Clinics and small hospital laboratories need to know within about 90 minutes which of many pathogens a patient carries, without a specialist on duty. We want a benchtop PCR analyzer that tests one closed, single-use cartridge at a time. It is worked from a touch screen and starts with one test unit; up to three more can be added later. Staff wear gloves and wipe the machine down daily, so front and top must show no screw heads. Rooms reach 30 °C.

The cartridge is fixed. It measures 120 × 75 × 22 mm and weighs up to 100 g. Eight wells, 10 mm apart, lie in a thin fin along one long edge. The fin is flush with one large face, and light can enter through its edge. Four air ports open in the same face. Fin and ports together need up to 250 N. At one end a sliding chamber must be pushed in at least 55 mm, supplied with air and drawn back. At the other a loose magnet must be made to strike, from outside, 60 times a second.

We are a small instrument maker. Tools must pay back within three years, and our gear cutter only feeds straight through the work.

| Target | Limit |
|---|---|
| Volume | 700 a year |
| Cost to build | €6,000 |
| Size with one test unit | 260 wide, 600 deep, 400 mm high |
| Each further test unit | 170 mm wide |
| Mass | 25 kg |
| Screen | at least 8 inch |
| Heating, at the cartridge's face | 60 to 95 °C, 3 °C/s both ways |
| Colours read | six |
| Powered parts within a finger's reach | 80 N |
| Push on the screen's edge, or down on the loading place | 100 N |
| Spill into the opening | 50 ml, kept off mains parts |
| Mains | 100–240 V, 300 W, IEC C14 inlet |

The designer's answer:

**Six sides of one cartridge**

The cartridge needs heat and air on one large face, light at its fin's edge, a push at one end and a moving magnet at the other. It also has to get in and out. I stand it on edge with the fin down, so heat and air come from the right, light from below, and both ends stay free.

A front drawer would load it flat. But the screen has to hang in front: on the roof, its 158 mm height leaning back 33° would add 133 mm to a 307 mm cabinet, 440 mm against the 400 allowed. Hung in front, its lower front edge is 101 mm ahead of the cabinet and 193 mm above the bench, and users would reach under it to a drawer. So the cartridge goes in from above. A lift of 110 mm brings its top 25 mm out of the port, enough to grip.

Screen and computer get their own cabinet, 50 mm wide, beside a test unit of 153 mm. A screen in every test unit would be paid for again with each one added. A rear bridge carries 24 V and data from unit to unit.

Inside, a 6 mm aluminium datum plate stands left of the cartridge and a 6 mm cheek plate right of it, with 77 mm between the plates. Two 8 mm rods join them, so the clamping force closes through plates and rods and stays out of the cabinet. Boards and lift motor use the 51 mm left of the datum plate.

**Pressing and heating the fin**

Heater and air manifold ride on one clamp plate with 8 mm of stroke. It must hold for a whole run. A free-running screw would need motor current all that time, so I use a worm, a 30-tooth wheel, a pinion and a rack. The worm's lead angle is 3.8°, below the friction angle of about 6° at a friction of 0.1, so it locks. 250 N on the pinion's 6.8 mm radius is 1.7 N m; through 30:1 at 38 % efficiency the motor gives 0.15 N m. It makes about 0.28 N m at its 0.85 A setting. The wheel's teeth should wrap round the worm, which our cutter can't do, so I buy the wheel.

Four springs push the heater, each 5.8 N/mm and 5.8 mm compressed: about 135 N, or 0.16 MPa on the 84 × 10 mm contact face. The rack pulls 56 mm above that face and 29 mm above the air ports, which take up to the other 115 N. That tips the plate with about 11 N m, so it runs in bushes 45 mm long. A phenolic anvil backs the fin, touching it with 1.5 mm ribs between the wells and a narrow land at each end.

The aluminium contact plate holds about 25 J/K, so 3 °C/s takes 75 W. A resistance heater could supply that. Cooling is the trouble: losing 75 W at 60 °C from its 84 × 20 mm back to air of 35 °C takes about 1,800 W/m²K, over ten times what a fan gives. Four 30 W thermoelectric modules both heat and cool. They need a good sink: 25 skived fins, 32 mm high and 109 mm long, have 0.17 m² of surface. With a ducted high-pressure fan I estimate 0.19 K/W, so a steady 120 W puts the sink 23 K above its air, at 58 °C. A cut-out opens at 85 °C.

**Reading eight wells in six colours**

Eight fixed channels in six colours would need 96 filters. One moving head needs 12, in a wheel with six pairs, plus one lamp and one photodiode. The cost aim decides for the head. It runs 90 mm on a ball rail below the fin; the wells lie 15 to 85 mm from its parking place. A 0.9° stepper, whose pulley moves the belt 40 mm a turn, steps 0.1 mm. The rated 10 N needs 0.064 N m, and the motor makes about 0.25 N m at its set current. The wheel's own stepper gives 0.04 N m for 0.03 needed. The head parks under a hood that keeps drips off the lens.

**The ends and the port**

Behind the cartridge, a hollow rod on a 2 mm lead screw travels 73 mm: 15.4 mm to reach the bottom of the chamber's socket, then 57.6 mm with the chamber. At 0.6 A the motor's 0.051 N m gives about 80 N at half efficiency, against 50 N rated. Air tanks, beater, cartridge and this drive stand one behind the other and fill the cabinet's 420 mm depth.

In front, a motor turns a beam, 2 mm from the cartridge, that carries two opposed magnets. Each turn pulls the loose magnet once and pushes it once: 67 blows a second on each end at 4,000 rpm. 0.022 N m at that speed is 9.2 W from a 12 W motor.

Fingers can reach the lift, so it must yield. Its screw has 8 mm lead on 8 mm diameter and doesn't lock. At 0.35 A the motor makes 0.117 N m, or 92 N less a quarter for friction: about 69 N. The lid slides 45 mm under the top on a rack moulded into it, with a 30 N peak.

**Making it at 700 a year**

A mould of perhaps €6,000 over three years and 2,100 sets adds about €3 a part. I spend it on eight pieces with ribs, bosses, teeth or deep walls: fascias, screen shell, bridge shell, lid, drawer, duct and drip tray. The walls of all but the flat lid get draft. Most mechanism parts are milled from aluminium plate in two set-ups. Floors, front frames and rear panels are folded from 1.5 mm galvanised steel. The four side plates are 4 mm aluminium, 5.4 kg together; in steel of that thickness they would weigh 15.6 kg and take the machine from 21 to 31 kg. Motors, rails, pump, valves and supply are bought.

Fascias are screwed from behind, and the tops through the side plates, the wide one also from below, so no head shows on front or top.

**Air, wiring, assembly**

A twin-head pump keeps one tank at +100 kPa and one at −60 kPa. Seven valves serve the tanks, the rod and the four ports. Hoses and leads to the clamp bow with its stroke; three ribbons follow the head in a rolling loop. The lid's sensor itself switches the supply of the beater and the drivers of clamp and transfer.

Lift, optics, transfer and beater are built on the datum plate, and the clamp on the cheek plate. The two are joined, the port, top and boards added, and the whole set on the floor over the supply. Rear, left side and front follow, then the drip tray, right side, filter drawer, control unit and bridge. The filter drawer pulls out without tools. The drip tray needs the right side plate off, its hose pulled and the head parked.

**Check against the brief**

- Size: met, within 260 × 600 × 400 mm. 234 mm wide, 535 mm from screen edge to the bridge's screw heads, 326 mm high, or 332 mm with a cartridge raised.
- Further units: met at 153 mm each, against 170. The outer side plate must then be exchanged for a linking one.
- Mass: met, 21 kg of 25.
- Screen: met, 9 inch against 8.
- Gloves and wiping: to be tested, the glass with gloves, paint and plastics with the cleaner.
- Rooms of 30 °C: the sink's sum assumes 35 °C inside, which must be worked out.
- Screw heads on front and top: met for the cabinets and the screen's face. Behind the screen, heads remain on its back and on its neck.
- Six colours: met by the wheel. The signal at the detection threshold is small and must be tested.
- Heating: the modules' 120 W of input covers the 75 W of the bare plate, but the modules' own faces and the fin come on top, and the cooling isn't proved. Both rates must be worked out from the modules' curves, then tested. The liquid will lie about 2 °C below the plate, and calibration must add that.
- Clamping 250 N: motor torque suffices. Wear of the worm pair and its locking while the beater runs are to be tested; if it slips, the motor must hold.
- Chamber: travel met, 57.6 mm against 55. The air joint and the drawing back are to be tested.
- Blows: 67 a second by the motor's speed; that the magnet follows is to be tested.
- Reachable parts: to be tested. The lid's current limit is meant to hold it to 30 N. The lift gives about 70 N by calculation, but up to 92 N if its screw had no friction. Its current must come down to 0.28 A, or 73 N even then.
- Screen push: to be tested. 100 N at the free edge acts 188 mm from the neck: 19 N m, or about 102 MPa in the 4 mm stiffener beside its cable slot. The thin front frame behind the neck is the doubt; its bending must be calculated, and a backing plate added if it yields.
- Loading place: to be tested. Unpowered, the lift gives way; at 0.35 A it can hold about 130 N, and at 0.28 A still about 105 N, so its raised jaws need a strength sum for 100 N. Below, a cartridge lands on the anvil 0.5 mm below home, and empty jaws land on the datum plate after 1.5 mm.
- Spill: the tray holds 77 ml even with its drain blocked. The lid stops light, not liquid, and whether every drop finds the tray is to be tested.
- Mains: C14 inlet and 100–240 V supply, met. Heater, fans, pump, valves, beater, computer and display add up to 181 W before steppers and losses; these must be added before the 300 W is tested.
- Result in 90 minutes: to be tested, once the run's steps have a timetable.
- Volume: the processes are chosen for 700 a year; the tools' payback is not costed, and needs each mould's saving over milling.
- Cost: not costed; priced parts and hours must show the €6,000. The single optical head, shared control unit and bought worm wheel serve it.

Two more weaknesses stay open. The sink has only its cut-out, no temperature sensor; one must be added. There is no stop button; the rocker at the inlet cuts everything, and the buyer must be asked whether that is enough.

design.py (build123d, millimetres) builds the pieces and their assembly, and ends with product, the parts list, where each made piece names the folder of its shop programs. Its other words: bodies: what moves as one, the first standing still; joins: how the copies of a body hold; joints: a tree, each at 0 in the pose drawn; stops: copies that meet at the end of a range; couples: gears, screws, belts and cables; followers: pushed along until they touch; springs: their two ends; cables: drawn only; order: each copy with the way it comes from, and how far; show: about six seconds of the product at work; pushed: stays until it is moved on; yearly: how many are made in a year; spec: the ratings, loads, sizes and flows of such a product; drives: what moves each axis; tools: tool points with their payload. Part 1 of 5:

FILE: design.py
"""Benchtop PCR analyzer: a control module with its touch screen, and one analytical module."""
import math
import re
from collections import namedtuple

from build123d import *


LEFT, RIGHT, FRONT, BACK, DOWN, UP = (-1, 0, 0), (1, 0, 0), (0, -1, 0), (0, 1, 0), (0, 0, -1), (0, 0, 1)

# ---------------------------------------------------------------- cabinets (x = 0 is the middle of the port)
HEIGHT, DEPTH = 307, 420
AM_W, OM_W = 153, 50  # analytical and control (operational) module
AM_X = 4
OM_X = AM_X - (AM_W + OM_W) / 2
SIDE_T, SIDE_Z, SIDE_EDGE = 4, 12, 0.6
SIDE_R_LOW, SIDE_R_TOP = 10, 4
AM_IN, OM_IN = AM_W - 2 * SIDE_T, OM_W - 2 * SIDE_T
TOP_T = 8
TOP_Z = HEIGHT - TOP_T
SHEET, BEND_R, FLANGE, REAR_FLANGE = 1.5, 1.5, 18, 28  # chassis sheet
FLOOR_Z = 14
DECK_Z = FLOOR_Z + SHEET
FACE_Y, PLINTH_Y, FRAME_Y, REAR_Y = 1, 6, 15, 415
FRAME_IN, REAR_IN = FRAME_Y + SHEET, REAR_Y - SHEET
FRAME_Z, REAR_Z = 36, FLOOR_Z + FLANGE + 0.5
WALL, DRAFT, GAP = 2.5, 1, 0.1  # mouldings
BAR_Z, BAR_H = 37, 8  # light bars
BAR_MID = BAR_Z + BAR_H / 2
FASCIA_Z = BAR_Z + BAR_H + GAP
USB_Z, BUTTON_Z = 55, 150  # standby button
PORT_Y, PORT_W, PORT_L, PORT_BEVEL, PORT_R = 194, 28, 130, 5, 2
SIDE_FLOOR = [(y, FLOOR_Z + 11) for y in (120, DEPTH - 120)]  # screw places (y, z)
SIDE_FRONT = [(26, z) for z in (70, 270)]
SIDE_REAR = [(DEPTH - y, z) for y, z in SIDE_FRONT]
SIDE_TOP = [(y, TOP_Z + 3.5) for y in (60, DEPTH / 2, DEPTH - 60)]
LINK_Z, LINK_PINS_Y = 222, (80, DEPTH - 80)  # two screws and two dowels join the cabinets
LINKS = [(y, LINK_Z) for y in (50, DEPTH - 50)]
FOOT_D, FOOT_Y = 20, (33, 380)
FOOT_SPOTS = {"wide": [(x, y) for x in (-56, 56) for y in FOOT_Y], "narrow": [(0, y) for y in FOOT_Y]}

# ---------------------------------------------------------------- screen
SCREEN_W, SCREEN_H, SCREEN_T, SCREEN_TILT = 234, 158, 20, 33
SCREEN_TOP = (OM_X + (SCREEN_W - OM_W) / 2, -15, 326)
VIEW_W, VIEW_H, VIEW_TOP = 199, 120, 14.5  # 9 inch WXGA panel
GLASS_T, BEZEL_T, STIFFENER_T = 2, 2, 4
LCD_W, LCD_H, LCD_T = 208, 130, 6.5
SCREEN_POSTS = [(x, 6.5) for x in (-60, 25, 109)] + [(x, SCREEN_H - 6.5) for x in (-109, 0, 109)]  # (across, down), clear of the neck
SCREEN_POST_L = 16
NECK_Z, NECK_WALL, NECK_FLOOR, NECK_COVER_T = 198, 7, 3, 2
NECK_W = OM_IN - 2 * GAP - NECK_COVER_T
NECK_X = OM_X - OM_IN / 2 + GAP
NECK_HOLES_X = (OM_X - 9, OM_X + 8)
NECK_PASS_D, NECK_CABLE_Z, NECK_CABLE_DOWN, NECK_READER_Y = 14, 248, 72, -20

# ---------------------------------------------------------------- cartridge and its station
CART_T, CART_H, CART_FRONT, CART_NOSE, CART_REAR = 22, 62, -64, -55, 56
FIN_T, FIN_H, FIN_L, WELLS, WELL_PITCH = 1.6, 13, 84, 8, 10
WELL_W, WELL_Z = 4.4, (-10.5, -3)  # 40 microlitres between two films
WELL_US = [WELL_PITCH * (k - (WELLS - 1) / 2) for k in range(WELLS)]
ANVIL_RIB, ANVIL_POCKET = 1.5, 5
KEY_X, KEY_REAR, KEY_LEAD = -8.3, 52, (11, 13)  # left of KEY_X the cartridge is shorter: this key finds the port, and only one way round
BORE_H, LYSIS_H, AIR_H = 23, 50, 20  # above the cartridge's seat
AIR_PORTS = (-31, -21, -11, 11)
STATION_Y, SEAT_Z = PORT_Y - (CART_FRONT + CART_REAR) / 2, 160
PLAY = 0.2
PLATE_T = 6
DATUM_IN = -CART_T / 2 - PLAY
DATUM_OUT = DATUM_IN - PLATE_T
CHEEK_IN = DATUM_IN + 77
CHEEK_OUT = CHEEK_IN + PLATE_T
CHEEK_Y, CHEEK_Z = (104, 298), 132
SURROUND_T = 8
SURROUND_Z = TOP_Z - SURROUND_T
FIN_Z = SEAT_Z - FIN_H / 2
PASS_D = 20
PASSES = {"valves": (44, 216), "front": (70, 216), "low": (398, 60), "mid": (300, 118), "high": (398, 244), "top": (397, 274)}  # cable holes in the datum plate

# ---------------------------------------------------------------- lid
LID_TRAVEL, LID_T, LID_W, LID_FRONT, LID_REAR, LID_TAIL = 45, 3, 36, -78, 80, 24
LID_FLOOR = TOP_Z - LID_T - 2 * PLAY
MODULE, PINION_TEETH, WHEEL_TEETH, BACKLASH, WORM_BACKLASH = 0.8, 17, 30, 0.06, 0.08
PINION_R = MODULE * PINION_TEETH / 2
TOOTH_PITCH = math.pi * MODULE
LID_PINION = (10, PORT_Y + LID_REAR + PINION_R)
LID_MAGNET = (-4, -72)
LID_TAIL_W, LID_CLEAR = 12, 0.6
LID_RIB_Y, LID_RIB_W, LID_RIB_H = LID_REAR - 5.5, 3, 1.4  # the rib guides the lid in line with its rack
THROAT_X, THROAT_PLAY, FUNNEL, THROAT_BEVEL = (-11.1, 11.4), 0.6, 2.5, 1

# ---------------------------------------------------------------- lift
LIFT_TRAVEL, LIFT_PITCH, LIFT_STARTS, LIFT_SCREW_L = 110, 2, 4, 160  # Tr8x8: a hand can push the lift back
Rail = namedtuple("Rail", "w h pitch seat under top block_w block_l across along thread")
MGN12H = Rail(12, 8, 25, 3.5, 3, 13, 27, 45, 20, 20, 3.5)
MGN9H, MGN9C = Rail(9, 6.5, 20, 3, 2, 10, 20, 40, 15, 16, 3), Rail(9, 6.5, 20, 3, 2, 10, 20, 29, 15, 10, 3)
LIFT_RAIL_Z, LIFT_RAIL_L, LIFT_Z = 210, 160, 154
BRIDGE_IN, BRIDGE_T = DATUM_OUT - MGN12H.top, 5
BRIDGE_OUT = BRIDGE_IN - BRIDGE_T
JAW_IN, JAW_OUT, JAW_LOW, JAW_TOP, JAW_LIP, JAW_RAMP = 44, 60, -10, 14, 2.5, 2.2
JAW_SCREW_U, SHOULDER_H = 55, 1.5
CARRIAGE_ROOM = {-1: 0.02, 1: 0.3}  # the bridge's front shoulder is pushed against the carriage; the rear one stands clear
# A spring plunger in the rear jaw bears with 9 N on the lower flank of a groove in the cartridge, and holds it on its seat against the beater's magnets.
DETENT_U, DETENT_V, DETENT_DEPTH, DETENT_L, DETENT_RAMP = 48, 6, 1.8, 7, (2.2, 3.8)
PLUNGER_L, PLUNGER_NOSE, PLUNGER_OUT, PLUNGER_X = 18, 2.4, 1.8, DATUM_IN - 0.5  # its nose stands 2.3 out when it is free
SHELF_T, SHELF_W, SHELF_REACH = 8, 44, 28  # NEMA 17 seats of lift and clamp
LIFT_X, LIFT_SHELF_Z = DATUM_OUT - SHELF_REACH, 116
NUT_BLOCK_T = 10
Stepper = namedtuple("Stepper", "side length pilot holes screw thread shaft encoder")
NEMA17, NEMA14, NEMA8 = Stepper(42, 40, 22, 31, 3, 4.5, 5, 0), Stepper(35, 22, 22, 26, 3, 3.5, 5, 12), Stepper(20, 38, 15, 16, 2, 2.5, 4, 0)

# ---------------------------------------------------------------- clamp and thermal stack
CLAMP_TRAVEL, HEATER_GIVE = 8, 1
CLAMP_X, CLAMP_T = 28, 8
CLAMP_BACK = CLAMP_X + CLAMP_T
ROD_D, ROD_L, RODS = 8, 80, [(STATION_Y - 80, 165), (STATION_Y + 70, 228)]  # one below the rack and one above it
ROD_SEAT = (ROD_L - (CHEEK_IN - DATUM_IN)) / 2
BUSH_D, BUSH_L, BUSH_FLANGE, BUSH_HOLES = 15, 45, (32, 21, 5), 24  # linear ball bushing with a centre flange
BUSH_X = CLAMP_X - (BUSH_L + BUSH_FLANGE[2]) / 2
FLAG, FLAG_D, FLAG_L, FLAG_EDGE = (RODS[0][0], 145), 10, 42, 15  # a threaded rod, whose ends cover the faces of the two sensors
SLEEVE_D, OPEN_STOP_L, SHUT_STOP_L = 10, 17, 5.5  # sleeves on the rods stop the clamp before its flag reaches a sensor
WORM_D, WORM_U, GEAR_Z = 12, 22, 216
WORM_X, WORM_Y = CHEEK_IN - SHELF_REACH, STATION_Y + WORM_U
WHEEL_X = WORM_X + (WORM_D + MODULE * WHEEL_TEETH) / 2
WORM_Z, WORM_L, WORM_THREAD, WORM_BORE = GEAR_Z - 20, 44, (10, 30), 22
WORM_FOOT_Z, WORM_SHELF_Z = WORM_Z - 3, GEAR_Z + 20
WHEEL_W, WHEEL_HUB_D, WHEEL_L, WHEEL_BORE = 6, 16, 13, 8
SHAFT_FROM, SHAFT_TO, BEARING_W, PILLOW_T = -15, 39, 5, 8
RACK_W, RACK_H, RACK_L, RACK_SEAT, RACK_DROP = 10, 10, 38, 3, 1.9  # the rack goes in low, under the pinion
RACK_Z = GEAR_Z - PINION_R + MODULE - RACK_H / 2
CONTACT_X = CART_T / 2 + CLAMP_TRAVEL - HEATER_GIVE
CONTACT_BAR, CONTACT_T, CONTACT_H = 5.5, 3, 10
TEC, TEC_T, TECS, TEC_PITCH = 20, 3.5, 4, 20.5
TEC_US, TEC_LEADS = [TEC_PITCH * (k - (TECS - 1) / 2) for k in range(TECS)], 15  # two leads leave each module's lower edge
PEDESTAL_X = CONTACT_X + CONTACT_BAR + CONTACT_T + TEC_T
MODULE_SEAT_L, MODULE_SEAT_DEPTH = 88, 0.5  # milled flat to 0.02
LANDS_X = PEDESTAL_X - MODULE_SEAT_DEPTH
# A stainless screw on each side of each module presses on an ear of the contact plate, through three disc springs: 8 x 185 N, 0.9 MPa on the modules.
TEC_SCREW_V, TEC_EAR_W, TEC_EAR_V, DISC_STACK = 12.5, 7, 15.5, 1.35  # the stack is 1.8 high when it is free
HEATER_X, HEATER_L, HEATER_V = CONTACT_X + 4, 98, (-20, 18.5)
GASKET_T, GASKET_SET = 2, 1.4  # closed-cell silicone sponge, which takes only 50 N of the screws' force
CHANNEL_V, LEAD_WAY_V = -17.4, 4  # the lower side of the leads' channel; the upper side of their way out
HEATER_LEAD, HEATER_LEAD_V, HEATER_LEAD_X = 1.4, -16.5, (24.4, 26.2)
PROBE_D, PROBE_L, PROBE_AT = 1.6, 12, (CONTACT_X + 6.4, 2.2)
FUSE_D, FUSE_L, FUSE_AT, FUSE_LEAD_X = 4, 14, (CONTACT_X + 5.1, -1.6), CONTACT_X + 6.7
SINK_U, PEDESTAL_L = (-50, 59), 100  # the fins reach past the clamp plate to the duct
SINK_H, SINK_BASE, SINK_FIN_H, SINK_FIN_T, SINK_FINS, SINK_PITCH, FIN_COVER_T = 62, 5, 32, 0.5, 25, 1.75, 0.5  # skived fins
FINS_W = SINK_PITCH * (SINK_FINS - 1) + SINK_FIN_T
LAND_V = 27  # the middle of the land on each side of the fins
CUT_OUT_AT = (STATION_Y + 39, FIN_Z - LAND_V)  # on the lower land, where the air leaves the fins
SPRING_AT = [(STATION_Y + u, FIN_Z + v) for u in (-30, 30) for v in (-LAND_V, LAND_V)]
SPRING_D, SPRING_WIRE, SPRING_COILS, SPRING_FREE, SPRING_L = 7, 1, 7, 20, 15
MANIFOLD_X, MANIFOLD_Z, MANIFOLD_H, SEAL_SEAT = CART_T / 2 + CLAMP_TRAVEL + 0.1, 174, 16, 1.3
SEAL_BORE, SEAL_CORD = 3, 2  # silicone of 50 Shore A, squeezed 20 % when the cartridge lies on the datum plate
SEAL_GROOVE = (8.2, 3.3)  # the spigot in the groove stretches the ring
MANIFOLD_BARB_X = (MANIFOLD_X + CLAMP_X) / 2
FAN, FAN_T, SINK_FAN_T, FAN_HOLES = 60, 25, 38, 50
FANS = [(42, 148), (42, 258)]  # the sink's and the cabinet's
DUCT_Y, DUCT_H, DUCT_WALL = STATION_Y + SINK_U[1] + 1, 46, 2
OUTLET_R, MOUTH_R = 27, 6  # the outlet's corners clear the heads of its three screws
FINS_SHUT_X = CLAMP_BACK + SINK_BASE - CLAMP_TRAVEL + HEATER_GIVE  # the duct's mouth meets the fins where they stand while the heater works
DUCT_X = (FINS_SHUT_X - DUCT_WALL - 0.4, FINS_SHUT_X + SINK_FIN_H + DUCT_WALL + 0.4)
FAN_Y, FAN_LEAD_Y = REAR_IN - SINK_FAN_T, REAR_IN - FAN_T / 2
CHEEK_STEP = (STATION_Y + SINK_U[0] - 2, FIN_Z + DUCT_H / 2 + 2)  # behind and below this corner the cheek plate makes way for the fins and the duct

# ---------------------------------------------------------------- transfer drive
TRANSFER_TRAVEL, TRANSFER_LEAD, TRANSFER_SCREW_L = 73, 2, 102
TRANSFER_Y, TRANSFER_Z, TRANSFER_X = 349, 205, 10
TRANSFER_RAIL_Y, TRANSFER_RAIL_L, TRANSFER_MOUNT_Y = 313, 105, 370
SLIDE_L, SLIDE_W, TAB_L, TAB_Z = 26, 22.5, 8, 168  # the tab under the slide meets the end stop and the home sensor
TAB_Y = TRANSFER_Y + SLIDE_L / 2 - TAB_L
PUSH_D, PUSH_BORE, PUSH_L, NOSE_D, NOSE_L = 8, 3, 103, 7.2, 8
NOSE_GROOVES = {"catch": (5.5, PUSH_L - NOSE_L, PUSH_L - 5.5), "O-ring": (5, PUSH_L - 3.5, PUSH_L - 1.5)}  # diameter, from, to; the ring has silicone grease
PUSH_Z = SEAT_Z + BORE_H
BLOCK_X = DATUM_IN + MGN9C.top

# ---------------------------------------------------------------- bead beater
BEAM_R, BEAM_L, BEAM_W, BEAM_T, BEAM_HUB, BEAM_GAP, MAGNET_D = 16, 50, 18, 6, 5, 2, 12
BEATER = (BEAM_R, STATION_Y + CART_FRONT - BEAM_GAP, SEAT_Z + LYSIS_H)
GUARD_T, GUARD_FLOOR, GUARD_D, GUARD_H = 18, 4, 56, 64
GUARD_Y = BEATER[1] - GUARD_T

# ---------------------------------------------------------------- optics
SCAN_TRAVEL, SCAN_Z, SCAN_RAIL_L = 90, 108, 150
HEAD_Y = STATION_Y + WELL_US[0] - 15  # the head parks in front of the first well, under its hood, whenever it isn't reading
SCAN_Y = HEAD_Y + SCAN_TRAVEL / 2
BELT_X, BELT_Z, BELT_U, BELT_W, BELT_T, PULLEY_D, PULLEY_PITCH = -5.5, 76, 75, 6, 1.4, 12.2, 40
BELT_UNDER = BELT_Z + PULLEY_D / 2
BELT_GRIP_Z, BELT_PLATE_T = BELT_UNDER + 0.3, 1.5  # the plate squeezes the belt 20 %
BRACKET_T, EAR_U, STOP_L = 4, 38.5, 14
STOPS_V = (2, -7)  # above the rail; the front stop stands outside the home sensor's field
LENS_X = (CART_T - FIN_T) / 2
EMISSION_R, EXCITATION_R, FILTER_D, FILTER_T, COLOURS = 24, 14, 6, 2, 6
FILTER_WHEEL_D, FILTER_WHEEL_T = 57, 5
TRAP_R, TRAP_W, TRAP_GROOVE, TRAP_H = (EMISSION_R + EXCITATION_R) / 2, 1.2, 2.6, 2.5  # a rib of the base runs in a groove of the wheel, and keeps the lamp's light from the detector
INDEX, INDEX_D, INDEX_L = (0, EMISSION_R), 4, 10
CONDENSER_D, CONDENSER_T, BAFFLE_W = 6, 2.5, 12
COLOUR_X = LENS_X + EMISSION_R
HEAD_Z, HEAD_H, HEAD_W, HEAD_BASE_T, WHEEL_ROOM, CUBE = 98, 21, 64, 6, 6, 10
HEAD_X = BLOCK_X + BRACKET_T
TUBE_D, TUBE_L, TUBE_SEAT, LENS_D, LENS_T = 12, 14, 4, 10, 3
TUBE_Z = HEAD_Z + HEAD_H - TUBE_SEAT
HOOD_Z, HOOD_ROOF, HOOD_SKIRT, HOOD_WALL, HOOD_Y, HOOD_ROOM = TUBE_Z + TUBE_L + 1, 2.5, 6, 2, (-10, 7.5), TUBE_D / 2 + 0.8
REFERENCE_D, REFERENCE_T, REFERENCE_SEAT = 8, 1, 1.5  # a fluorescent glass in the hood's roof, read before each run: a soiled lens or a weak lamp shows
HEAD_SCREWS_X, HEAD_SCREWS_U = (LENS_X - 0.5, COLOUR_X + 24.5), 26
RIBBON_X, RIBBON_Y, RIBBON_T, RIBBONS = 51, HEAD_Y - 13, 1, 3
RIBBON_CLAMP_L, RIBBON_CLAMP_T, RIBBON_HOLES = 17, 5, [(8, -5), (8, 5)]
# The drip tray roofs the supply under the port, and slides out to the right once the side plate is off. Its sump keeps all the liquid
# of a cartridge; a larger spill runs over the stand-pipe and out under the floor, ahead of the supply.
TRAY_X, TRAY_Y, TRAY_Z, TRAY_H, TRAY_WALL, TRAY_LIP = (DATUM_IN + 0.5, AM_X + AM_IN / 2 - 0.5), (110, 292), 57, 10, 2, 5  # TRAY_Z: its rim
TRAY_NOTCH = (HEAD_Y - 14, HEAD_Y + 24, 3.7)  # from, to, deep: the left wall passes under the parked colour motor
SUMP_Y, SUMP_H, SUMP_INSET, TRAY_FILLET = 159, 5, 5, 0.8
DRAIN, DRAIN_BORE, SPOUT_D, SPOUT_L, DRAIN_HOSE = (20, 136), 10, 13, 9, (16, 12)
RUNNER, RUNNER_L, RUNNER_GROOVE, RUNNER_EDGE = 12, 84, (2.4, 4.5), 4.5  # the groove's width and depth; from the screws to the back
RUNNER_Z = TRAY_Z - TRAY_WALL + RUNNER_GROOVE[0] / 2
RUNNERS_Y = [y + side * (1 + RUNNER - RUNNER_EDGE) for y, side in zip(TRAY_Y, (-1, 1))]
DRIP_STRIP = (5, TRAY_Y[1] - TRAY_Y[0] - 8, 4)  # throws what runs down the datum plate into the tray
RIBBON_SHELF_Z, RIBBON_SHELF_X = RUNNER_Z + RUNNER / 2, (RIBBON_X - 6, RIBBON_X + 13)
TRAY_CLAMP_Y = RIBBON_Y + SCAN_TRAVEL / 2  # the ribbons' fixed end lies at half stroke

# ---------------------------------------------------------------- air system and electrics
VALVES, VALVE_PITCH, VALVE_Y, VALVE_Z = 7, 11, 63, 248
VALVE_BLOCK_T, VALVE_BLOCK_H, VALVE_BLOCK_L, GALLERY_X, GALLERY_DOWN = 18, 26, 82, 7, 5
VALVE_YS = [VALVE_Y + VALVE_PITCH * (k - (VALVES - 1) / 2) for k in range(VALVES)]
PUMP, TANKS, TANK, TANK_L = (39, 175), [(40, 105), (70, 105)], 28, 80
PUMP_FEET, BUFFER = (22, 28), 8
PSU, PSU_SIZE = (33, 272), (62, 220, 31)
INLET, EARTH, BOND, REAR_EARTH = (35, 78), (58, 400), (2, 406.5), (58, 51)  # the paint is masked round each earth stud and screw seat
LOCK_T, LUG_T = 0.5, 0.8
BRIDGE_Z, BRIDGE_PITCH, BRIDGE_Y, BRIDGE_SCREW_V = 203, 55, 423, 15
BRIDGE_SHELL, BRIDGE_RIM_Y = (47, 23, 11.5), DEPTH + 0.3  # half length, half height, depth
SOCKETS_X = [OM_X, OM_X + BRIDGE_PITCH, OM_X + AM_W]  # the last lies one bridge from the first socket of a further module
PCB, STANDOFF, LIGHT_SPACER, HEAD_SPACER = 1.6, 10, 4, 5
BOARD_X = DATUM_OUT - STANDOFF
Board = namedtuple("Board", "y z w h")
BOARDS = {"Motion board": Board(330, 206, 110, 150), "Thermal board": Board(342, 62, 84, 88), "Fluidics board": Board(72, 135, 90, 130)}
BOARD_INSET = 5
CARRIER_X, CARRIER_Y, CARRIER_TOP = OM_X + 14.5, (305, 411.5), 188
COMPUTER = Board(361, 113, 102, 146)
COMPUTER_X = CARRIER_X + SHEET - 8
DRAWER_L, DRAWER_H, DRAWER_WALL, FILTER_MAT_T = 102, 20, 2, 6
DRAWER_W = AM_IN - 2 * SHEET - 1
GRIP_W, GRIP_T, GRIP_H, GRIP_Y = 36, 1.4, 3, 11
DRAWER_MAGNETS = [(x, -15) for x in (-32, 32)]  # they hold the drawer on the steel floor
READER = (STATION_Y - 32, 280)
CLIP_EYE = 4
CLIPS = {  # by the face that they stick to: the way they stand out, and for each its place and the way its cable runs
    "cheek": (LEFT, [((CHEEK_IN, CHEEK_Y[1] - 6, 262), BACK), ((CHEEK_IN, 140, 262), BACK)]),  # the rod's hose
    "datum in": (RIGHT, [((DATUM_IN, y, z), BACK) for y, z in ((298, 244), (374, 244), (314, 274), (374, 274))]),  # the leads of clamp and lid motors
    "datum out": (LEFT, [((DATUM_OUT, y, 66), BACK) for y in (140, 228)]),  # the interlock's
}
DOWEL_D, DOWEL_L, DOWEL_TIGHT, DOWEL_FREE = 3, 8, 2.98, 3.02

PITCH = {2: 0.4, 2.5: 0.45, 3: 0.5, 4: 0.7, 5: 0.8, 10: 1.5}
CLEARANCE = {2: 2.4, 2.2: 2.6, 2.5: 2.9, 2.9: 3.4, 3: 3.4, 4: 4.5, 5: 5.5}
CAP_HEAD = {2: 3.8, 2.5: 4.5, 3: 5.5, 4: 7, 5: 8.5}
SUNK_HEAD = 2.24


# ================================================================ places
def facing(point, way, x_way=None):
    """A place at point whose z axis looks along way."""
    return Location(Plane(point, x_dir=x_way or (BACK if way[0] else RIGHT), z_dir=way))


def opposite(way):
    return tuple(-v for v in way)


def square(a, b, pitch_a, pitch_b=None):
    """Four points about (a, b)."""
    return [(a + i * pitch_a / 2, b + j * (pitch_b or pitch_a) / 2) for i in (-1, 1) for j in (-1, 1)]


def on_x(x, points):
    return [(x, y, z) for y, z in points]


def on_y(y, points):
    return [(x, y, z) for x, z in points]


def on_z(z, points):
    return [(x, y, z) for x, y in points]


def rail_holes(rail, length):
    count = int((length - 10) // rail.pitch) + 1
    return [rail.pitch * (k - (count - 1) / 2) for k in range(count)]


def board_holes(board):
    return square(board.y, board.z, board.w - 2 * BOARD_INSET, board.h - 2 * BOARD_INSET)


SCREEN = Pos(SCREEN_TOP) * Rot(90 - SCREEN_TILT, 0, 0)
SCREEN_IN = tuple((Rot(90 - SCREEN_TILT, 0, 0) * Pos(DOWN)).position)
SCREEN_OUT = opposite(SCREEN_IN)


def on_screen(x, down, deep):
    """A point x from the middle of the screen, down from its top edge and deep behind the glass."""
    return tuple((SCREEN * Pos(x, -down, -deep)).position)


MODULES = {"wide": (AM_X, AM_IN), "narrow": (OM_X, OM_IN)}
LIGHT_SCREWS = {"wide": (-64, 64), "narrow": (-13, 13)}
LIGHT_WINDOW = {"wide": 116, "narrow": 19}
FASCIA_BOSSES = {"wide": [(x, z) for x in (-55, 55) for z in (80, 180, 284)], "narrow": [(0, 80), (0, 183)]}
NECK_SCREEN_X = [x - SCREEN_TOP[0] for x in NECK_HOLES_X]
PILLOWS_Y = (STATION_Y + SHAFT_FROM + BEARING_W - PILLOW_T / 2, STATION_Y + SHAFT_TO - BEARING_W + PILLOW_T / 2)
SENSOR_SEAT, SENSOR_HOLES, SENSOR_SPACER = 8, (-4, 4), 8
# sensor: the middle between its two screws, the way it stands out, the way its tip points
SENSORS = {
    "lid shut": ((LID_MAGNET[0] + 14, PORT_Y + LID_MAGNET[1], SURROUND_Z), DOWN, LEFT),
    "lid open": ((LID_MAGNET[0] + 14 + LID_TRAVEL, PORT_Y + LID_MAGNET[1], SURROUND_Z), DOWN, LEFT),
    "lift home": ((DATUM_OUT, STATION_Y - 30, 124), LEFT, UP),
    "clamp open": ((CHEEK_IN, FLAG[0] + 12, FLAG[1]), LEFT, FRONT),
    "clamp shut": ((DATUM_IN, FLAG[0], FLAG[1] - 12), RIGHT, UP),
    "transfer home": ((DATUM_IN, TAB_Y + TAB_L / 2, TAB_Z - 21), RIGHT, UP),
    "scan home": ((DATUM_IN + SENSOR_SPACER, HEAD_Y - 42, HEAD_Z - 21), RIGHT, UP),  # on spacers, under the front ears of bracket and housing
}
SENSOR_KINDS = {"Lid sensor": ("lid shut", "lid open"), "Proximity sensor": ("lift home", "clamp open", "clamp shut"), "Tip sensor": ("transfer home", "scan home")}
SENSOR_AT = {name: facing(*place) for name, place in SENSORS.items()}

AT = {
    "side": facing((AM_X + AM_IN / 2, DEPTH / 2, SIDE_Z), RIGHT),
    "inner side": facing((OM_X + OM_IN / 2, DEPTH / 2, SIDE_Z), RIGHT),
    **{f"{m} top": Pos(x, 0, TOP_Z) for m, (x, _) in MODULES.items()},
    **{f"{m} floor": Pos(x, 0, FLOOR_Z) for m, (x, _) in MODULES.items()},
    **{f"{m} frame": facing((x, FRAME_Y, 0), BACK, LEFT) for m, (x, _) in MODULES.items()},
    **{f"{m} rear": facing((x, REAR_Y, 0), FRONT) for m, (x, _) in MODULES.items()},
    **{f"{m} fascia": facing((x, FRAME_Y, 0), FRONT) for m, (x, _) in MODULES.items()},
    **{f"{m} bar": facing((x, FRAME_Y, BAR_MID), FRONT) for m, (x, _) in MODULES.items()},
    **{f"{m} light": facing((x, FRAME_IN + LIGHT_SPACER + PCB, BAR_MID), FRONT) for m, (x, _) in MODULES.items()},
    "drawer": Pos(AM_X, PLINTH_Y + DRAWER_L / 2, DECK_Z + DRAWER_H),
    "neck": facing((NECK_X, 0, NECK_Z), RIGHT),
    "neck cover": facing((NECK_X + NECK_W, 0, NECK_Z), RIGHT),
    "shell": SCREEN * Pos(0, -SCREEN_H / 2, -GLASS_T - BEZEL_T),
    "stiffener": SCREEN * Pos(0, -SCREEN_H / 2, WALL - SCREEN_T),
    "carrier": facing((CARRIER_X + SHEET, 0, DECK_Z), LEFT, FRONT),
    "bridge board": facing((OM_X + BRIDGE_PITCH / 2, BRIDGE_Y + PCB, BRIDGE_Z), FRONT),
    "bridge shell": facing((OM_X + BRIDGE_PITCH / 2, BRIDGE_RIM_Y, BRIDGE_Z), FRONT),
    "datum": facing((DATUM_OUT, 0, 0), RIGHT),
    "cheek": facing((CHEEK_IN, STATION_Y, 0), RIGHT),
    "surround": Pos(0, PORT_Y, SURROUND_Z),
    "lid": Pos(0, PORT_Y, LID_FLOOR + PLAY),
    "lift shelf": facing((LIFT_X, STATION_Y, LIFT_SHELF_Z), UP),
    "lift bridge": facing((BRIDGE_OUT, STATION_Y, LIFT_Z), RIGHT),
    "nut block": Pos(LIFT_X, STATION_Y, LIFT_Z - NUT_BLOCK_T / 2),
    "cartridge": Pos(0, STATION_Y, SEAT_Z),
    "plunger": facing((PLUNGER_X, STATION_Y + DETENT_U, SEAT_Z + DETENT_V), RIGHT),
    "anvil": Pos(0, STATION_Y, SEAT_Z),
    "clamp plate": facing((CLAMP_X, STATION_Y, FIN_Z), RIGHT),
    "worm frame": Pos(WORM_X, WORM_Y, WORM_FOOT_Z),
    "worm": Pos(WORM_X, WORM_Y, WORM_Z),
    "pinion shaft": facing((WHEEL_X, STATION_Y, GEAR_Z), BACK, DOWN),
    "worm wheel": facing((WHEEL_X, WORM_Y - WHEEL_W / 2, GEAR_Z), BACK, DOWN),
    "front pillow": facing((WHEEL_X, PILLOWS_Y[0] - PILLOW_T / 2, GEAR_Z), BACK),
    "rear pillow": facing((WHEEL_X, PILLOWS_Y[1] + PILLOW_T / 2, GEAR_Z), FRONT),
    "rack": Pos(CLAMP_BACK - RACK_SEAT, STATION_Y, RACK_Z),
    "manifold": facing((CLAMP_X, STATION_Y, SEAT_Z + AIR_H), LEFT, FRONT),
    "contact": facing((CONTACT_X + CONTACT_BAR + CONTACT_T, STATION_Y, FIN_Z), LEFT),
    "heater frame": facing((HEATER_X, STATION_Y, FIN_Z), RIGHT),
    "gasket": facing((LANDS_X - GASKET_T, STATION_Y, FIN_Z), RIGHT),
    "sink": facing((CLAMP_BACK, STATION_Y, FIN_Z), RIGHT),
    "duct": facing((FANS[0][0], FAN_Y, FANS[0][1]), FRONT),
    "transfer mount": facing((TRANSFER_X, TRANSFER_MOUNT_Y + PLATE_T, TRANSFER_Z), FRONT),
    "slide": facing((TRANSFER_X, TRANSFER_Y + SLIDE_L / 2, TRANSFER_Z), FRONT),
    "push rod": facing((0, TRANSFER_Y + SLIDE_L / 2, PUSH_Z), FRONT),
    "guard": facing((BEATER[0], GUARD_Y, BEATER[2]), BACK),
    "beam": facing(BEATER, FRONT),
    "head bracket": facing((BLOCK_X, HEAD_Y, SCAN_Z), RIGHT),
    "belt block": Pos(BLOCK_X, HEAD_Y, BELT_UNDER + BELT_T),
    "belt plate": Pos(BLOCK_X, HEAD_Y, BELT_GRIP_Z - BELT_PLATE_T),
    "optics": Pos(COLOUR_X, HEAD_Y, HEAD_Z),
    "optics base": Pos(COLOUR_X, HEAD_Y, HEAD_Z - HEAD_BASE_T),
    "filter wheel": Pos(COLOUR_X, HEAD_Y, HEAD_Z + (WHEEL_ROOM - FILTER_WHEEL_T) / 2),
    "optics board": Pos(LENS_X, HEAD_Y, HEAD_Z - HEAD_BASE_T - HEAD_SPACER - PCB),
    "hood": Pos(LENS_X, HEAD_Y, HOOD_Z),
    "valve block": facing((DATUM_IN, VALVE_Y, VALVE_Z), RIGHT),
    **{name: facing((BOARD_X, b.y, b.z), LEFT, FRONT) for name, b in BOARDS.items()},
    "lift motor": facing((LIFT_X, STATION_Y, LIFT_SHELF_Z), UP, BACK),
    "lift nut": facing((LIFT_X, STATION_Y, LIFT_Z - NUT_BLOCK_T / 2), UP, BACK),
    "lift block": facing((DATUM_OUT, STATION_Y, LIFT_Z), LEFT, UP),
    "clamp motor": facing((WORM_X, WORM_Y, WORM_SHELF_Z + SHELF_T), DOWN, BACK),
    "transfer motor": facing((TRANSFER_X, TRANSFER_MOUNT_Y + PLATE_T, TRANSFER_Z), FRONT),
    "transfer nut": facing((TRANSFER_X, TRANSFER_Y + SLIDE_L / 2, TRANSFER_Z), FRONT),
    "transfer block": facing((DATUM_IN, TRANSFER_Y, TRANSFER_Z), RIGHT),
    "scan motor": facing((DATUM_OUT, STATION_Y + BELT_U, BELT_Z), RIGHT, DOWN),
    "scan block": facing((DATUM_IN, HEAD_Y, SCAN_Z), RIGHT),
    "colour motor": facing((COLOUR_X, HEAD_Y, HEAD_Z - HEAD_BASE_T), UP, BACK),
    "lid motor": facing((*LID_PINION, SURROUND_Z), UP),
    "beater motor": facing((BEATER[0], GUARD_Y, BEATER[2]), BACK, LEFT),
    "pump": facing((DATUM_IN + BUFFER, *PUMP), RIGHT),
    "tray": Pos(0, 0, TRAY_Z),
    "front runner": Pos(DATUM_IN, RUNNERS_Y[0], RUNNER_Z),
    "rear runner": facing((DATUM_IN, RUNNERS_Y[1], RUNNER_Z), DOWN),
    "ribbon shelf": Pos(0, 0, RIBBON_SHELF_Z),
    "tank": facing((DATUM_IN, *TANKS[0]), RIGHT),
    "supply": Pos(*PSU, DECK_Z),
    "inlet": facing((INLET[0], REAR_Y, INLET[1]), BACK, LEFT),
    "usb": facing((OM_X, FRAME_IN, USB_Z), FRONT),
    "computer": facing((COMPUTER_X, COMPUTER.y, COMPUTER.z), LEFT, FRONT),
    "reader": facing((CHEEK_IN - 12, *READER), LEFT),
    "sample reader": facing((OM_X, NECK_READER_Y, NECK_Z + NECK_WALL), DOWN, BACK),
}

# ================================================================ fasteners
# Set screws, blanking plugs, barbs and all screws on moving pieces go in with thread locker
# Each set: its kind, the places of its heads (z looks away from the work) and the body that carries it.
Set = namedtuple("Set", "kind d length places body")
SETS = {}


def fasten(name, head, d, length, way, points, body="frame"):
    kind = f"{head} {d}x{length}" if head in ("Tapping screw", "Dowel pin") else f"{head} M{d}" + (f"x{length}" if length else "")
    SETS[name] = Set(kind, d, length, [facing(p, opposite(way)) for p in points], body)


def cap(name, *sizes, **more):
    fasten(name, "Cap screw", *sizes, **more)


def sunk(name, *sizes, **more):
    fasten(name, "Countersunk screw", *sizes, **more)


def button(name, *sizes, **more):
    fasten(name, "Button screw", *sizes, **more)


def grub(name, *sizes, **more):
    fasten(name, "Set screw", *sizes, **more)


def tapping(name, *sizes, **more):
    fasten(name, "Tapping screw", *sizes, **more)


def clinch(name, d, way, points):
    fasten(name, "Clinch nut", d, 0, way, points)


def dowel(name, proud, way, points, **more):
    """Pins that are pressed in along way until they stand proud of the face at points."""
    fasten(name, "Dowel pin", DOWEL_D, DOWEL_L, way, [tuple(Vector(p) + Vector(way) * (DOWEL_L - proud)) for p in points], **more)


for m, (mid, inside) in MODULES.items():
    for hand, sign, inward in (("left", -1, RIGHT), ("right", 1, LEFT)):
        wall_x = mid + sign * inside / 2
        sunk(f"{m} {hand} top", 3, 12, inward, on_x(wall_x + sign * SIDE_T, SIDE_TOP))
        for part, spots in (("floor", SIDE_FLOOR), ("frame", SIDE_FRONT), ("rear", SIDE_REAR)):
            sunk(f"{m} {hand} {part}", 3, 8, inward, on_x(wall_x + sign * SIDE_T, spots))
            clinch(f"{m} {hand} {part} nuts", 3, opposite(inward), on_x(wall_x - sign * SHEET, spots))
    tapping(f"{m} fascia", 2.9, 9.5, FRONT, on_y(FRAME_IN, [(mid + x, z) for x, z in FASCIA_BOSSES[m]]))
    cap(f"{m} light", 3, 14, FRONT, [(mid + x, FRAME_IN + LIGHT_SPACER + PCB, BAR_MID) for x in LIGHT_SCREWS[m]])
cap("link", 4, 10, RIGHT, on_x(OM_X + OM_IN / 2, LINKS))
clinch("link nuts", 4, LEFT, on_x(AM_X - AM_IN / 2, LINKS))
dowel("narrow link pin", SIDE_T, LEFT, [(OM_X + OM_W / 2, LINK_PINS_Y[0], LINK_Z)])
dowel("wide link pin", SIDE_T, RIGHT, [(OM_X + OM_W / 2, LINK_PINS_Y[1], LINK_Z)])
button("usb", 3, 6, BACK, [(OM_X + x, FRAME_Y, USB_Z) for x in (-12, 12)])
cap("neck", 4, 8, FRONT, [(x, FRAME_IN, z) for x in NECK_HOLES_X for z in (215, 285)])
button("neck cover", 3, 8, LEFT, on_x(NECK_X + NECK_W + NECK_COVER_T, [(-58, NECK_Z + 3.5), (-8, NECK_Z + 3.5), (-8, 293.5)]))
button("screen", 4, 12, SCREEN_IN, [on_screen(x, down, SCREEN_T - WALL - STIFFENER_T) for x in NECK_SCREEN_X for down in (44, 104)])
fasten("screen posts", "Clinch stand-off", 3, SCREEN_POST_L, SCREEN_OUT, [on_screen(x, down, GLASS_T) for x, down in SCREEN_POSTS])
button("screen back", 3, 8, SCREEN_OUT, [on_screen(x, down, SCREEN_T) for x, down in SCREEN_POSTS])
cap("sample reader", 2, 12, UP, [(OM_X, NECK_READER_Y + y, NECK_Z) for y in (-11, 11)])
button("carrier", 3, 6, UP, [(CARRIER_X - 10, y, FLOOR_Z) for y in (318, 398)])
clinch("carrier nuts", 3, DOWN, [(CARRIER_X - 10, y, DECK_Z + SHEET) for y in (318, 398)])
fasten("computer posts", "Clinch stand-off", 3, 8, RIGHT, on_x(CARRIER_X + SHEET, board_holes(COMPUTER)))
cap("computer", 3, 6, RIGHT, on_x(COMPUTER_X - PCB, board_holes(COMPUTER)))
button("narrow socket", 3, 6, FRONT, [(SOCKETS_X[0] + x, REAR_Y, BRIDGE_Z) for x in (-12.5, 12.5)])
button("wide socket", 3, 6, FRONT, [(mid + x, REAR_Y, BRIDGE_Z) for mid in SOCKETS_X[1:] for x in (-12.5, 12.5)])
tapping("bridge", 2.2, 6.5, BACK, [(OM_X + BRIDGE_PITCH / 2 + x, BRIDGE_Y, BRIDGE_Z) for x in (-6, 6)])
BRIDGE_NUTS = [(x, BRIDGE_Z + side * BRIDGE_SCREW_V) for x, side in zip(SOCKETS_X, (1, -1, 1))]
button("bridge shell", 3, 20, FRONT, on_y(BRIDGE_RIM_Y + BRIDGE_SHELL[2], BRIDGE_NUTS[:2]))
clinch("narrow bridge nut", 3, BACK, on_y(REAR_IN, BRIDGE_NUTS[:1]))
clinch("wide bridge nuts", 3, BACK, on_y(REAR_IN, BRIDGE_NUTS[1:]))
button("inlet", 3, 8, FRONT, [(INLET[0] + x, REAR_Y + 2, INLET[1]) for x in (-28, 28)])
clinch("inlet nuts", 3, BACK, [(INLET[0] + x, REAR_IN, INLET[1]) for x in (-28, 28)])
button("fans", 4, 8, FRONT, on_y(REAR_Y, [p for fan in FANS for p in square(*fan, FAN_HOLES)]))
button("supply", 3, 6, UP, on_z(FLOOR_Z, square(*PSU, 46, 160)))
button("datum floor", 3, 8, UP, [(DATUM_IN - PLATE_T / 2, y, FLOOR_Z) for y in (130, 250, 370)])
button("datum rear", 3, 8, FRONT, [(DATUM_IN - PLATE_T / 2, REAR_Y, z) for z in (100, 222)])
sunk("surround datum", 3, 16, DOWN, [(DATUM_IN - PLATE_T / 2, y, TOP_Z) for y in (110, 290)])
sunk("surround cheek", 3, 16, DOWN, [(CHEEK_IN + PLATE_T / 2, y, TOP_Z) for y in (125, 280)])
for name, y in (("top front", 109.5), ("top rear", 292)):
    cap(name, 3, 12, UP, [(x, y, SURROUND_Z) for x in (-44, 45)])
cap("runners", 4, 16, RIGHT, [(DATUM_OUT, y, RUNNER_Z) for y in RUNNERS_Y])
button("ribbon shelf", 3, 8, DOWN, [(RIBBON_X + 8, y, RIBBON_SHELF_Z + SHEET) for y in RUNNERS_Y])
sunk("lid motor", 3, 8, DOWN, [(LID_PINION[0] + x, LID_PINION[1], LID_FLOOR) for x in (-8.5, 8.5)])
for name, (_, out, _) in SENSORS.items():
    cap(name, 3, 12 + SENSOR_SPACER * (name == "scan home"), opposite(out), [tuple((SENSOR_AT[name] * Pos(u, 0, SENSOR_SEAT)).position) for u in SENSOR_HOLES])
# each rail is pushed against two pins, and the transfer slide's two pins against its carriage
dowel("lift rail pins", 2, RIGHT, [(DATUM_OUT, STATION_Y - (MGN12H.w + DOWEL_D) / 2, LIFT_RAIL_Z + v) for v in (-50, 50)])
dowel("transfer rail pins", 1.5, LEFT, [(DATUM_IN, TRANSFER_RAIL_Y + u, TRANSFER_Z - (MGN9C.w + DOWEL_D) / 2) for u in (-30, 30)])
dowel("scan rail pins", 1.5, LEFT, [(DATUM_IN, SCAN_Y + u, SCAN_Z - (MGN9H.w + DOWEL_D) / 2) for u in (-50, 50)])
dowel("slide pins", 3, RIGHT, [(BLOCK_X, TRANSFER_Y + u, TRANSFER_Z - (MGN9C.block_w + DOWEL_D) / 2) for u in (-9, 9)], body="transfer")
dowel("front pillow pin", 3, RIGHT, [(CHEEK_IN, PILLOWS_Y[0], GEAR_Z + 6)])
dowel("rear pillow pin", 3, RIGHT, [(CHEEK_IN, PILLOWS_Y[1], GEAR_Z - 6)])
cap("lift rail", 3, 8, RIGHT, [(DATUM_OUT - MGN12H.seat, STATION_Y, LIFT_RAIL_Z + v) for v in rail_holes(MGN12H, LIFT_RAIL_L)])
cap("lift bridge", 3, 8, RIGHT, on_x(BRIDGE_OUT, square(STATION_Y, LIFT_Z, MGN12H.across, MGN12H.along)), body="lift")
cap("nut block", 3, 14, LEFT, [(BRIDGE_IN + SHOULDER_H, STATION_Y + u, LIFT_Z) for u in (-18, 18)], body="lift")
for name, sign in (("front jaw", -1), ("rear jaw", 1)):
    cap(name, 4, 16, RIGHT, [(BRIDGE_OUT, STATION_Y + sign * JAW_SCREW_U, SEAT_Z + v) for v in (-4, 8)], body="lift")
cap("lift nut", 3, 14, DOWN, [(LIFT_X, STATION_Y + u, LIFT_Z + NUT_BLOCK_T / 2) for u in (-8, 8)], body="lift")
cap("lift motor", 3, 12, DOWN, on_z(LIFT_SHELF_Z + SHELF_T, square(LIFT_X, STATION_Y, NEMA17.holes)))
sunk("lift shelf", 4, 12, LEFT, [(DATUM_IN, STATION_Y + u, LIFT_SHELF_Z + SHELF_T / 2) for u in (-8, 8)])
cap("anvil", 4, 12, RIGHT, [(DATUM_OUT, STATION_Y + u, FIN_Z) for u in (-18.5, 18.5)])
cap("rods datum", 4, 12, RIGHT, on_x(DATUM_OUT, RODS))
cap("rods cheek", 4, 12, LEFT, on_x(CHEEK_OUT, RODS))
cap("bushes", 3, 12, RIGHT, [(CLAMP_X - BUSH_FLANGE[2], y + side * BUSH_HOLES / 2, z) for y, z in RODS for side in (-1, 1)], body="clamp")
cap("front pillow", 3, 12, LEFT, [(CHEEK_OUT, PILLOWS_Y[0], GEAR_Z + v) for v in (-11, 11)])
cap("rear pillow", 3, 12, LEFT, [(CHEEK_OUT, PILLOWS_Y[1], GEAR_Z + v) for v in (-11, 11)])
cap("worm frame", 4, 12, LEFT, [(CHEEK_OUT, WORM_Y + u, z + SHELF_T / 2) for z in (WORM_FOOT_Z, WORM_SHELF_Z) for u in (-6, 6)])
cap("clamp motor", 3, 12, UP, on_z(WORM_SHELF_Z, square(WORM_X, WORM_Y, NEMA17.holes)))
grub("worm", 3, 5, RIGHT, [(WORM_X - 7, WORM_Y, WORM_Z + 37)], body="worm")
grub("worm wheel", 4, 5, UP, [(WHEEL_X, WORM_Y + 6.5, GEAR_Z - 8.5)], body="pinion")

sunk("rack", 4, 12, RIGHT, [(CLAMP_X, STATION_Y, RACK_Z - 1)], body="clamp")
cap("manifold", 3, 12, RIGHT, [(MANIFOLD_X + 3.2, STATION_Y + u, SEAT_Z + AIR_H + 3) for u in (-38, 38)], body="clamp")
fasten("shoulders", "Shoulder screw", 3, 7, LEFT, on_x(CLAMP_BACK, SPRING_AT), body="clamp")
button("modules", 3, 16, RIGHT, [(HEATER_X - DISC_STACK, STATION_Y + u, FIN_Z + side * TEC_SCREW_V) for u in TEC_US for side in (-1, 1)], body="heater")
cap("cut-out", 3, 8, LEFT, [(CLAMP_BACK + SINK_BASE + 3.5, *CUT_OUT_AT)], body="heater")
button("duct", 4, 8, BACK, on_y(FAN_Y - DUCT_WALL, square(*FANS[0], FAN_HOLES)[:3]))
cap("reader", 2, 12, LEFT, [(CHEEK_OUT, READER[0] + u, READER[1]) for u in (-11, 11)])
cap("transfer rail", 3, 8, LEFT, [(DATUM_IN + MGN9C.seat, TRANSFER_RAIL_Y + v, TRANSFER_Z) for v in rail_holes(MGN9C, TRANSFER_RAIL_L)])
cap("slide", 3, 25, LEFT, on_x(BLOCK_X + SLIDE_W, square(TRANSFER_Y, TRANSFER_Z, MGN9C.along, MGN9C.across)), body="transfer")
cap("transfer nut", 2.5, 8, FRONT, [(TRANSFER_X + x, TRANSFER_Y + SLIDE_L / 2 + 3, TRANSFER_Z) for x in (-7, 7)], body="transfer")
grub("push rod", 4, 4, UP, [(0, TRANSFER_Y, PUSH_Z - PUSH_D / 2 - 4)], body="transfer")
cap("transfer motor", 3, 6, BACK, on_y(TRANSFER_MOUNT_Y + 3, square(TRANSFER_X, TRANSFER_Z, NEMA14.holes)))
cap("transfer mount", 3, 12, RIGHT, [(DATUM_OUT, TRANSFER_MOUNT_Y + PLATE_T / 2, TRANSFER_Z + v) for v in (-6, 6)])
cap("guard", 4, 12, RIGHT, [(DATUM_OUT, GUARD_Y + GUARD_T / 2, BEATER[2] + v) for v in (-27, 27)])
cap("beater motor", 3, 8, FRONT, [(BEATER[0], GUARD_Y + GUARD_FLOOR, BEATER[2] + v) for v in (-9.5, 9.5)])
grub("beam", 3, 4, RIGHT, [(BEATER[0] - 5.5, BEATER[1] - BEAM_T - BEAM_HUB / 2, BEATER[2])], body="beater")
cap("scan rail", 3, 8, LEFT, [(DATUM_IN + MGN9H.seat, SCAN_Y + v, SCAN_Z) for v in rail_holes(MGN9H, SCAN_RAIL_L)])
sunk("scan motor", 3, 10, LEFT, on_x(DATUM_IN, square(STATION_Y + BELT_U, BELT_Z, NEMA17.holes)))
grub("pulley", 3, 6, UP, [(BELT_X - 6.5, STATION_Y + BELT_U, BELT_Z - 8)], body="scan rotor")
cap("scan stop", 3, 20, LEFT, [(DATUM_IN + STOP_L, SCAN_Y + sign * (SCAN_TRAVEL / 2 + EAR_U + 8), SCAN_Z + v) for sign, v in zip((-1, 1), STOPS_V)])
cap("transfer stop", 3, 20, LEFT, [(DATUM_IN + STOP_L, TAB_Y - TRANSFER_TRAVEL - 3.3, TAB_Z + 3.5)])
cap("idler", 5, 25, LEFT, [(BELT_X + 4.8, STATION_Y - BELT_U, BELT_Z)])
sunk("head bracket", 3, 6, LEFT, on_x(HEAD_X - 0.5, square(HEAD_Y, SCAN_Z, MGN9H.along, MGN9H.across)), body="head")
sunk("belt block", 3, 10, LEFT, [(HEAD_X, HEAD_Y + u, BELT_UNDER + BELT_T + 5) for u in (-5, 5)], body="head")
cap("belt plate", 2, 6, UP, [(BLOCK_X + BRACKET_T / 2, HEAD_Y + u, BELT_GRIP_Z - BELT_PLATE_T) for u in (-14, 14)], body="head")
cap("optics", 3, 10, LEFT, [(HEAD_X + 6, HEAD_Y + u, SCAN_Z) for u in (-EAR_U, EAR_U)], body="head")
cap("optics board", 3, 20, UP, [(HEAD_SCREWS_X[0], HEAD_Y + u, AT["optics board"].position.Z) for u in (-HEAD_SCREWS_U, HEAD_SCREWS_U)], body="head")
cap("optics base", 3, 12, UP, [(HEAD_SCREWS_X[1], HEAD_Y + u, HEAD_Z - HEAD_BASE_T) for u in (-HEAD_SCREWS_U, HEAD_SCREWS_U)], body="head")
cap("colour motor", 2, 6, DOWN, on_z(HEAD_Z - 2, square(COLOUR_X, HEAD_Y, NEMA8.holes)), body="head")
cap("ribbon clamp", 2.5, 8, UP, [(RIBBON_X + x, RIBBON_Y + y, HEAD_Z - HEAD_BASE_T - RIBBON_CLAMP_T) for x, y in RIBBON_HOLES], body="head")
grub("filter wheel", 3, 4, FRONT, [(COLOUR_X, HEAD_Y + 5.5, HEAD_Z + 8)], body="filter wheel")
cap("hood", 3, 12, RIGHT, [(DATUM_OUT, HEAD_Y + u, HOOD_Z - 2) for u in (-5.5, 3)])
cap("valve block", 3, 12, RIGHT, [(DATUM_OUT, VALVE_Y + u * VALVE_PITCH, VALVE_Z + 6) for u in (-2.5, 2.5)])
cap("valves", 2, 16, LEFT, [(DATUM_IN + VALVE_BLOCK_T + 12, y, VALVE_Z + v) for y in VALVE_YS for v in (-10, 10)])
for name, sign, way in (("front plug", -1, BACK), ("rear plug", 1, FRONT)):
    fasten(name, "Blanking plug", 5, 0, way, [(DATUM_IN + GALLERY_X, VALVE_Y + sign * VALVE_BLOCK_L / 2, VALVE_Z - GALLERY_DOWN)])
fasten("valve barbs", "Hose barb", 3, 0, DOWN, [(DATUM_IN + GALLERY_X, y, VALVE_Z + VALVE_BLOCK_H / 2) for y in VALVE_YS])
fasten("port barbs", "Hose barb", 3, 0, DOWN, [(MANIFOLD_BARB_X, STATION_Y + u, MANIFOLD_Z + MANIFOLD_H) for u in AIR_PORTS], body="clamp")
cap("pump", 3, 10, RIGHT, on_x(DATUM_OUT, square(*PUMP, *PUMP_FEET)))
cap("tanks", 3, 10, RIGHT, [(DATUM_OUT, y, z + v) for y, z in TANKS for v in (-22, 22)])
for name, board in BOARDS.items():
    fasten(f"{name} posts", "Stand-off", 3, 6, RIGHT, on_x(DATUM_OUT, board_holes(board)))
    cap(name, 3, 6, RIGHT, on_x(BOARD_X - PCB, board_holes(board)))


# ================================================================ features
HANGING = (Align.CENTER, Align.CENTER, Align.MAX)
STANDING = (Align.CENTER, Align.CENTER, Align.MIN)


def within(at, name):
    """The places of a set of fasteners, in the frame of the piece that lies at AT[at]."""
    return [AT[at].inverse() * p for p in SETS[name].places]


def clear(at, *names, counterbore=False):
    """Clearance holes for these screws, countersunk where their heads ask for it; counterbore lets the heads in below the face."""
    for name in names:
        s = SETS[name]
        with Locations(*within(at, name)):
            Cylinder(CLEARANCE[s.d] / 2, s.length, align=HANGING, mode=Mode.SUBTRACT)
            if s.kind.startswith("Countersunk"):
                head = s.d * SUNK_HEAD / 2
                with Locations((0, 0, counterbore)):
                    Cone(1, head + counterbore, head + counterbore - 1, align=HANGING, mode=Mode.SUBTRACT)
            elif counterbore:
                Cylinder(CAP_HEAD[s.d] / 2 + 0.25, 6, align=STANDING, mode=Mode.SUBTRACT)


def drilled(place, d, depth):
    """A blind hole, depth deep at its full diameter, with the point of a 118 degree drill."""
    point = d / 2 * math.tan(math.radians(31))
    with Locations(place):
        Cylinder(d / 2, depth, align=HANGING, mode=Mode.SUBTRACT)
        with Locations((0, 0, -depth)):
            Cone(0, d / 2, point, align=HANGING, mode=Mode.SUBTRACT)


def tapped(place, d, depth):
    """A blind thread, with its core hole two pitches deeper."""
    drilled(place, d - PITCH[d], depth + 2 * PITCH[d])
    with Locations(place):
        Cylinder(d / 2, depth, align=HANGING, mode=Mode.SUBTRACT)


def tap(at, *names):
    """Blind threads for these screws."""
    for name in names:
        s = SETS[name]
        for place in within(at, name):
            tapped(place, s.d, s.length + 2 * PITCH[s.d])


def ream(at, name, d, depth, proud, flip=False):
    """Blind holes for pins that stand proud of a face: on their own side of it, or with flip in the piece that they locate."""
    for place in within(at, name):
        drilled(place * Pos(0, 0, DOWEL_L - proud) * Rot(180 * flip, 0, 0), d, depth)


def pierce(at, *names, d=None, past=4):
    """Through holes along these fasteners: threads, unless d gives another size."""
    for name in names:
        s = SETS[name]
        with Locations(*within(at, name)):
            Cylinder((d or s.d) / 2, s.length + past, align=HANGING, mode=Mode.SUBTRACT)


def block(x0, x1, y0, y1, z0, z1, mode=Mode.ADD):
    with Locations(((x0 + x1) / 2, (y0 + y1) / 2, (z0 + z1) / 2)):
        Box(abs(x1 - x0), abs(y1 - y0), abs(z1 - z0), mode=mode)


def disc(d, z0, z1, at=((0, 0),), mode=Mode.ADD):
    with Locations(*[(x, y, z0) for x, y in at]):
        Cylinder(d / 2, z1 - z0, align=STANDING, mode=mode)


def bore(d, z0, z1, at=((0, 0),)):
    disc(d, z0, z1, at, Mode.SUBTRACT)
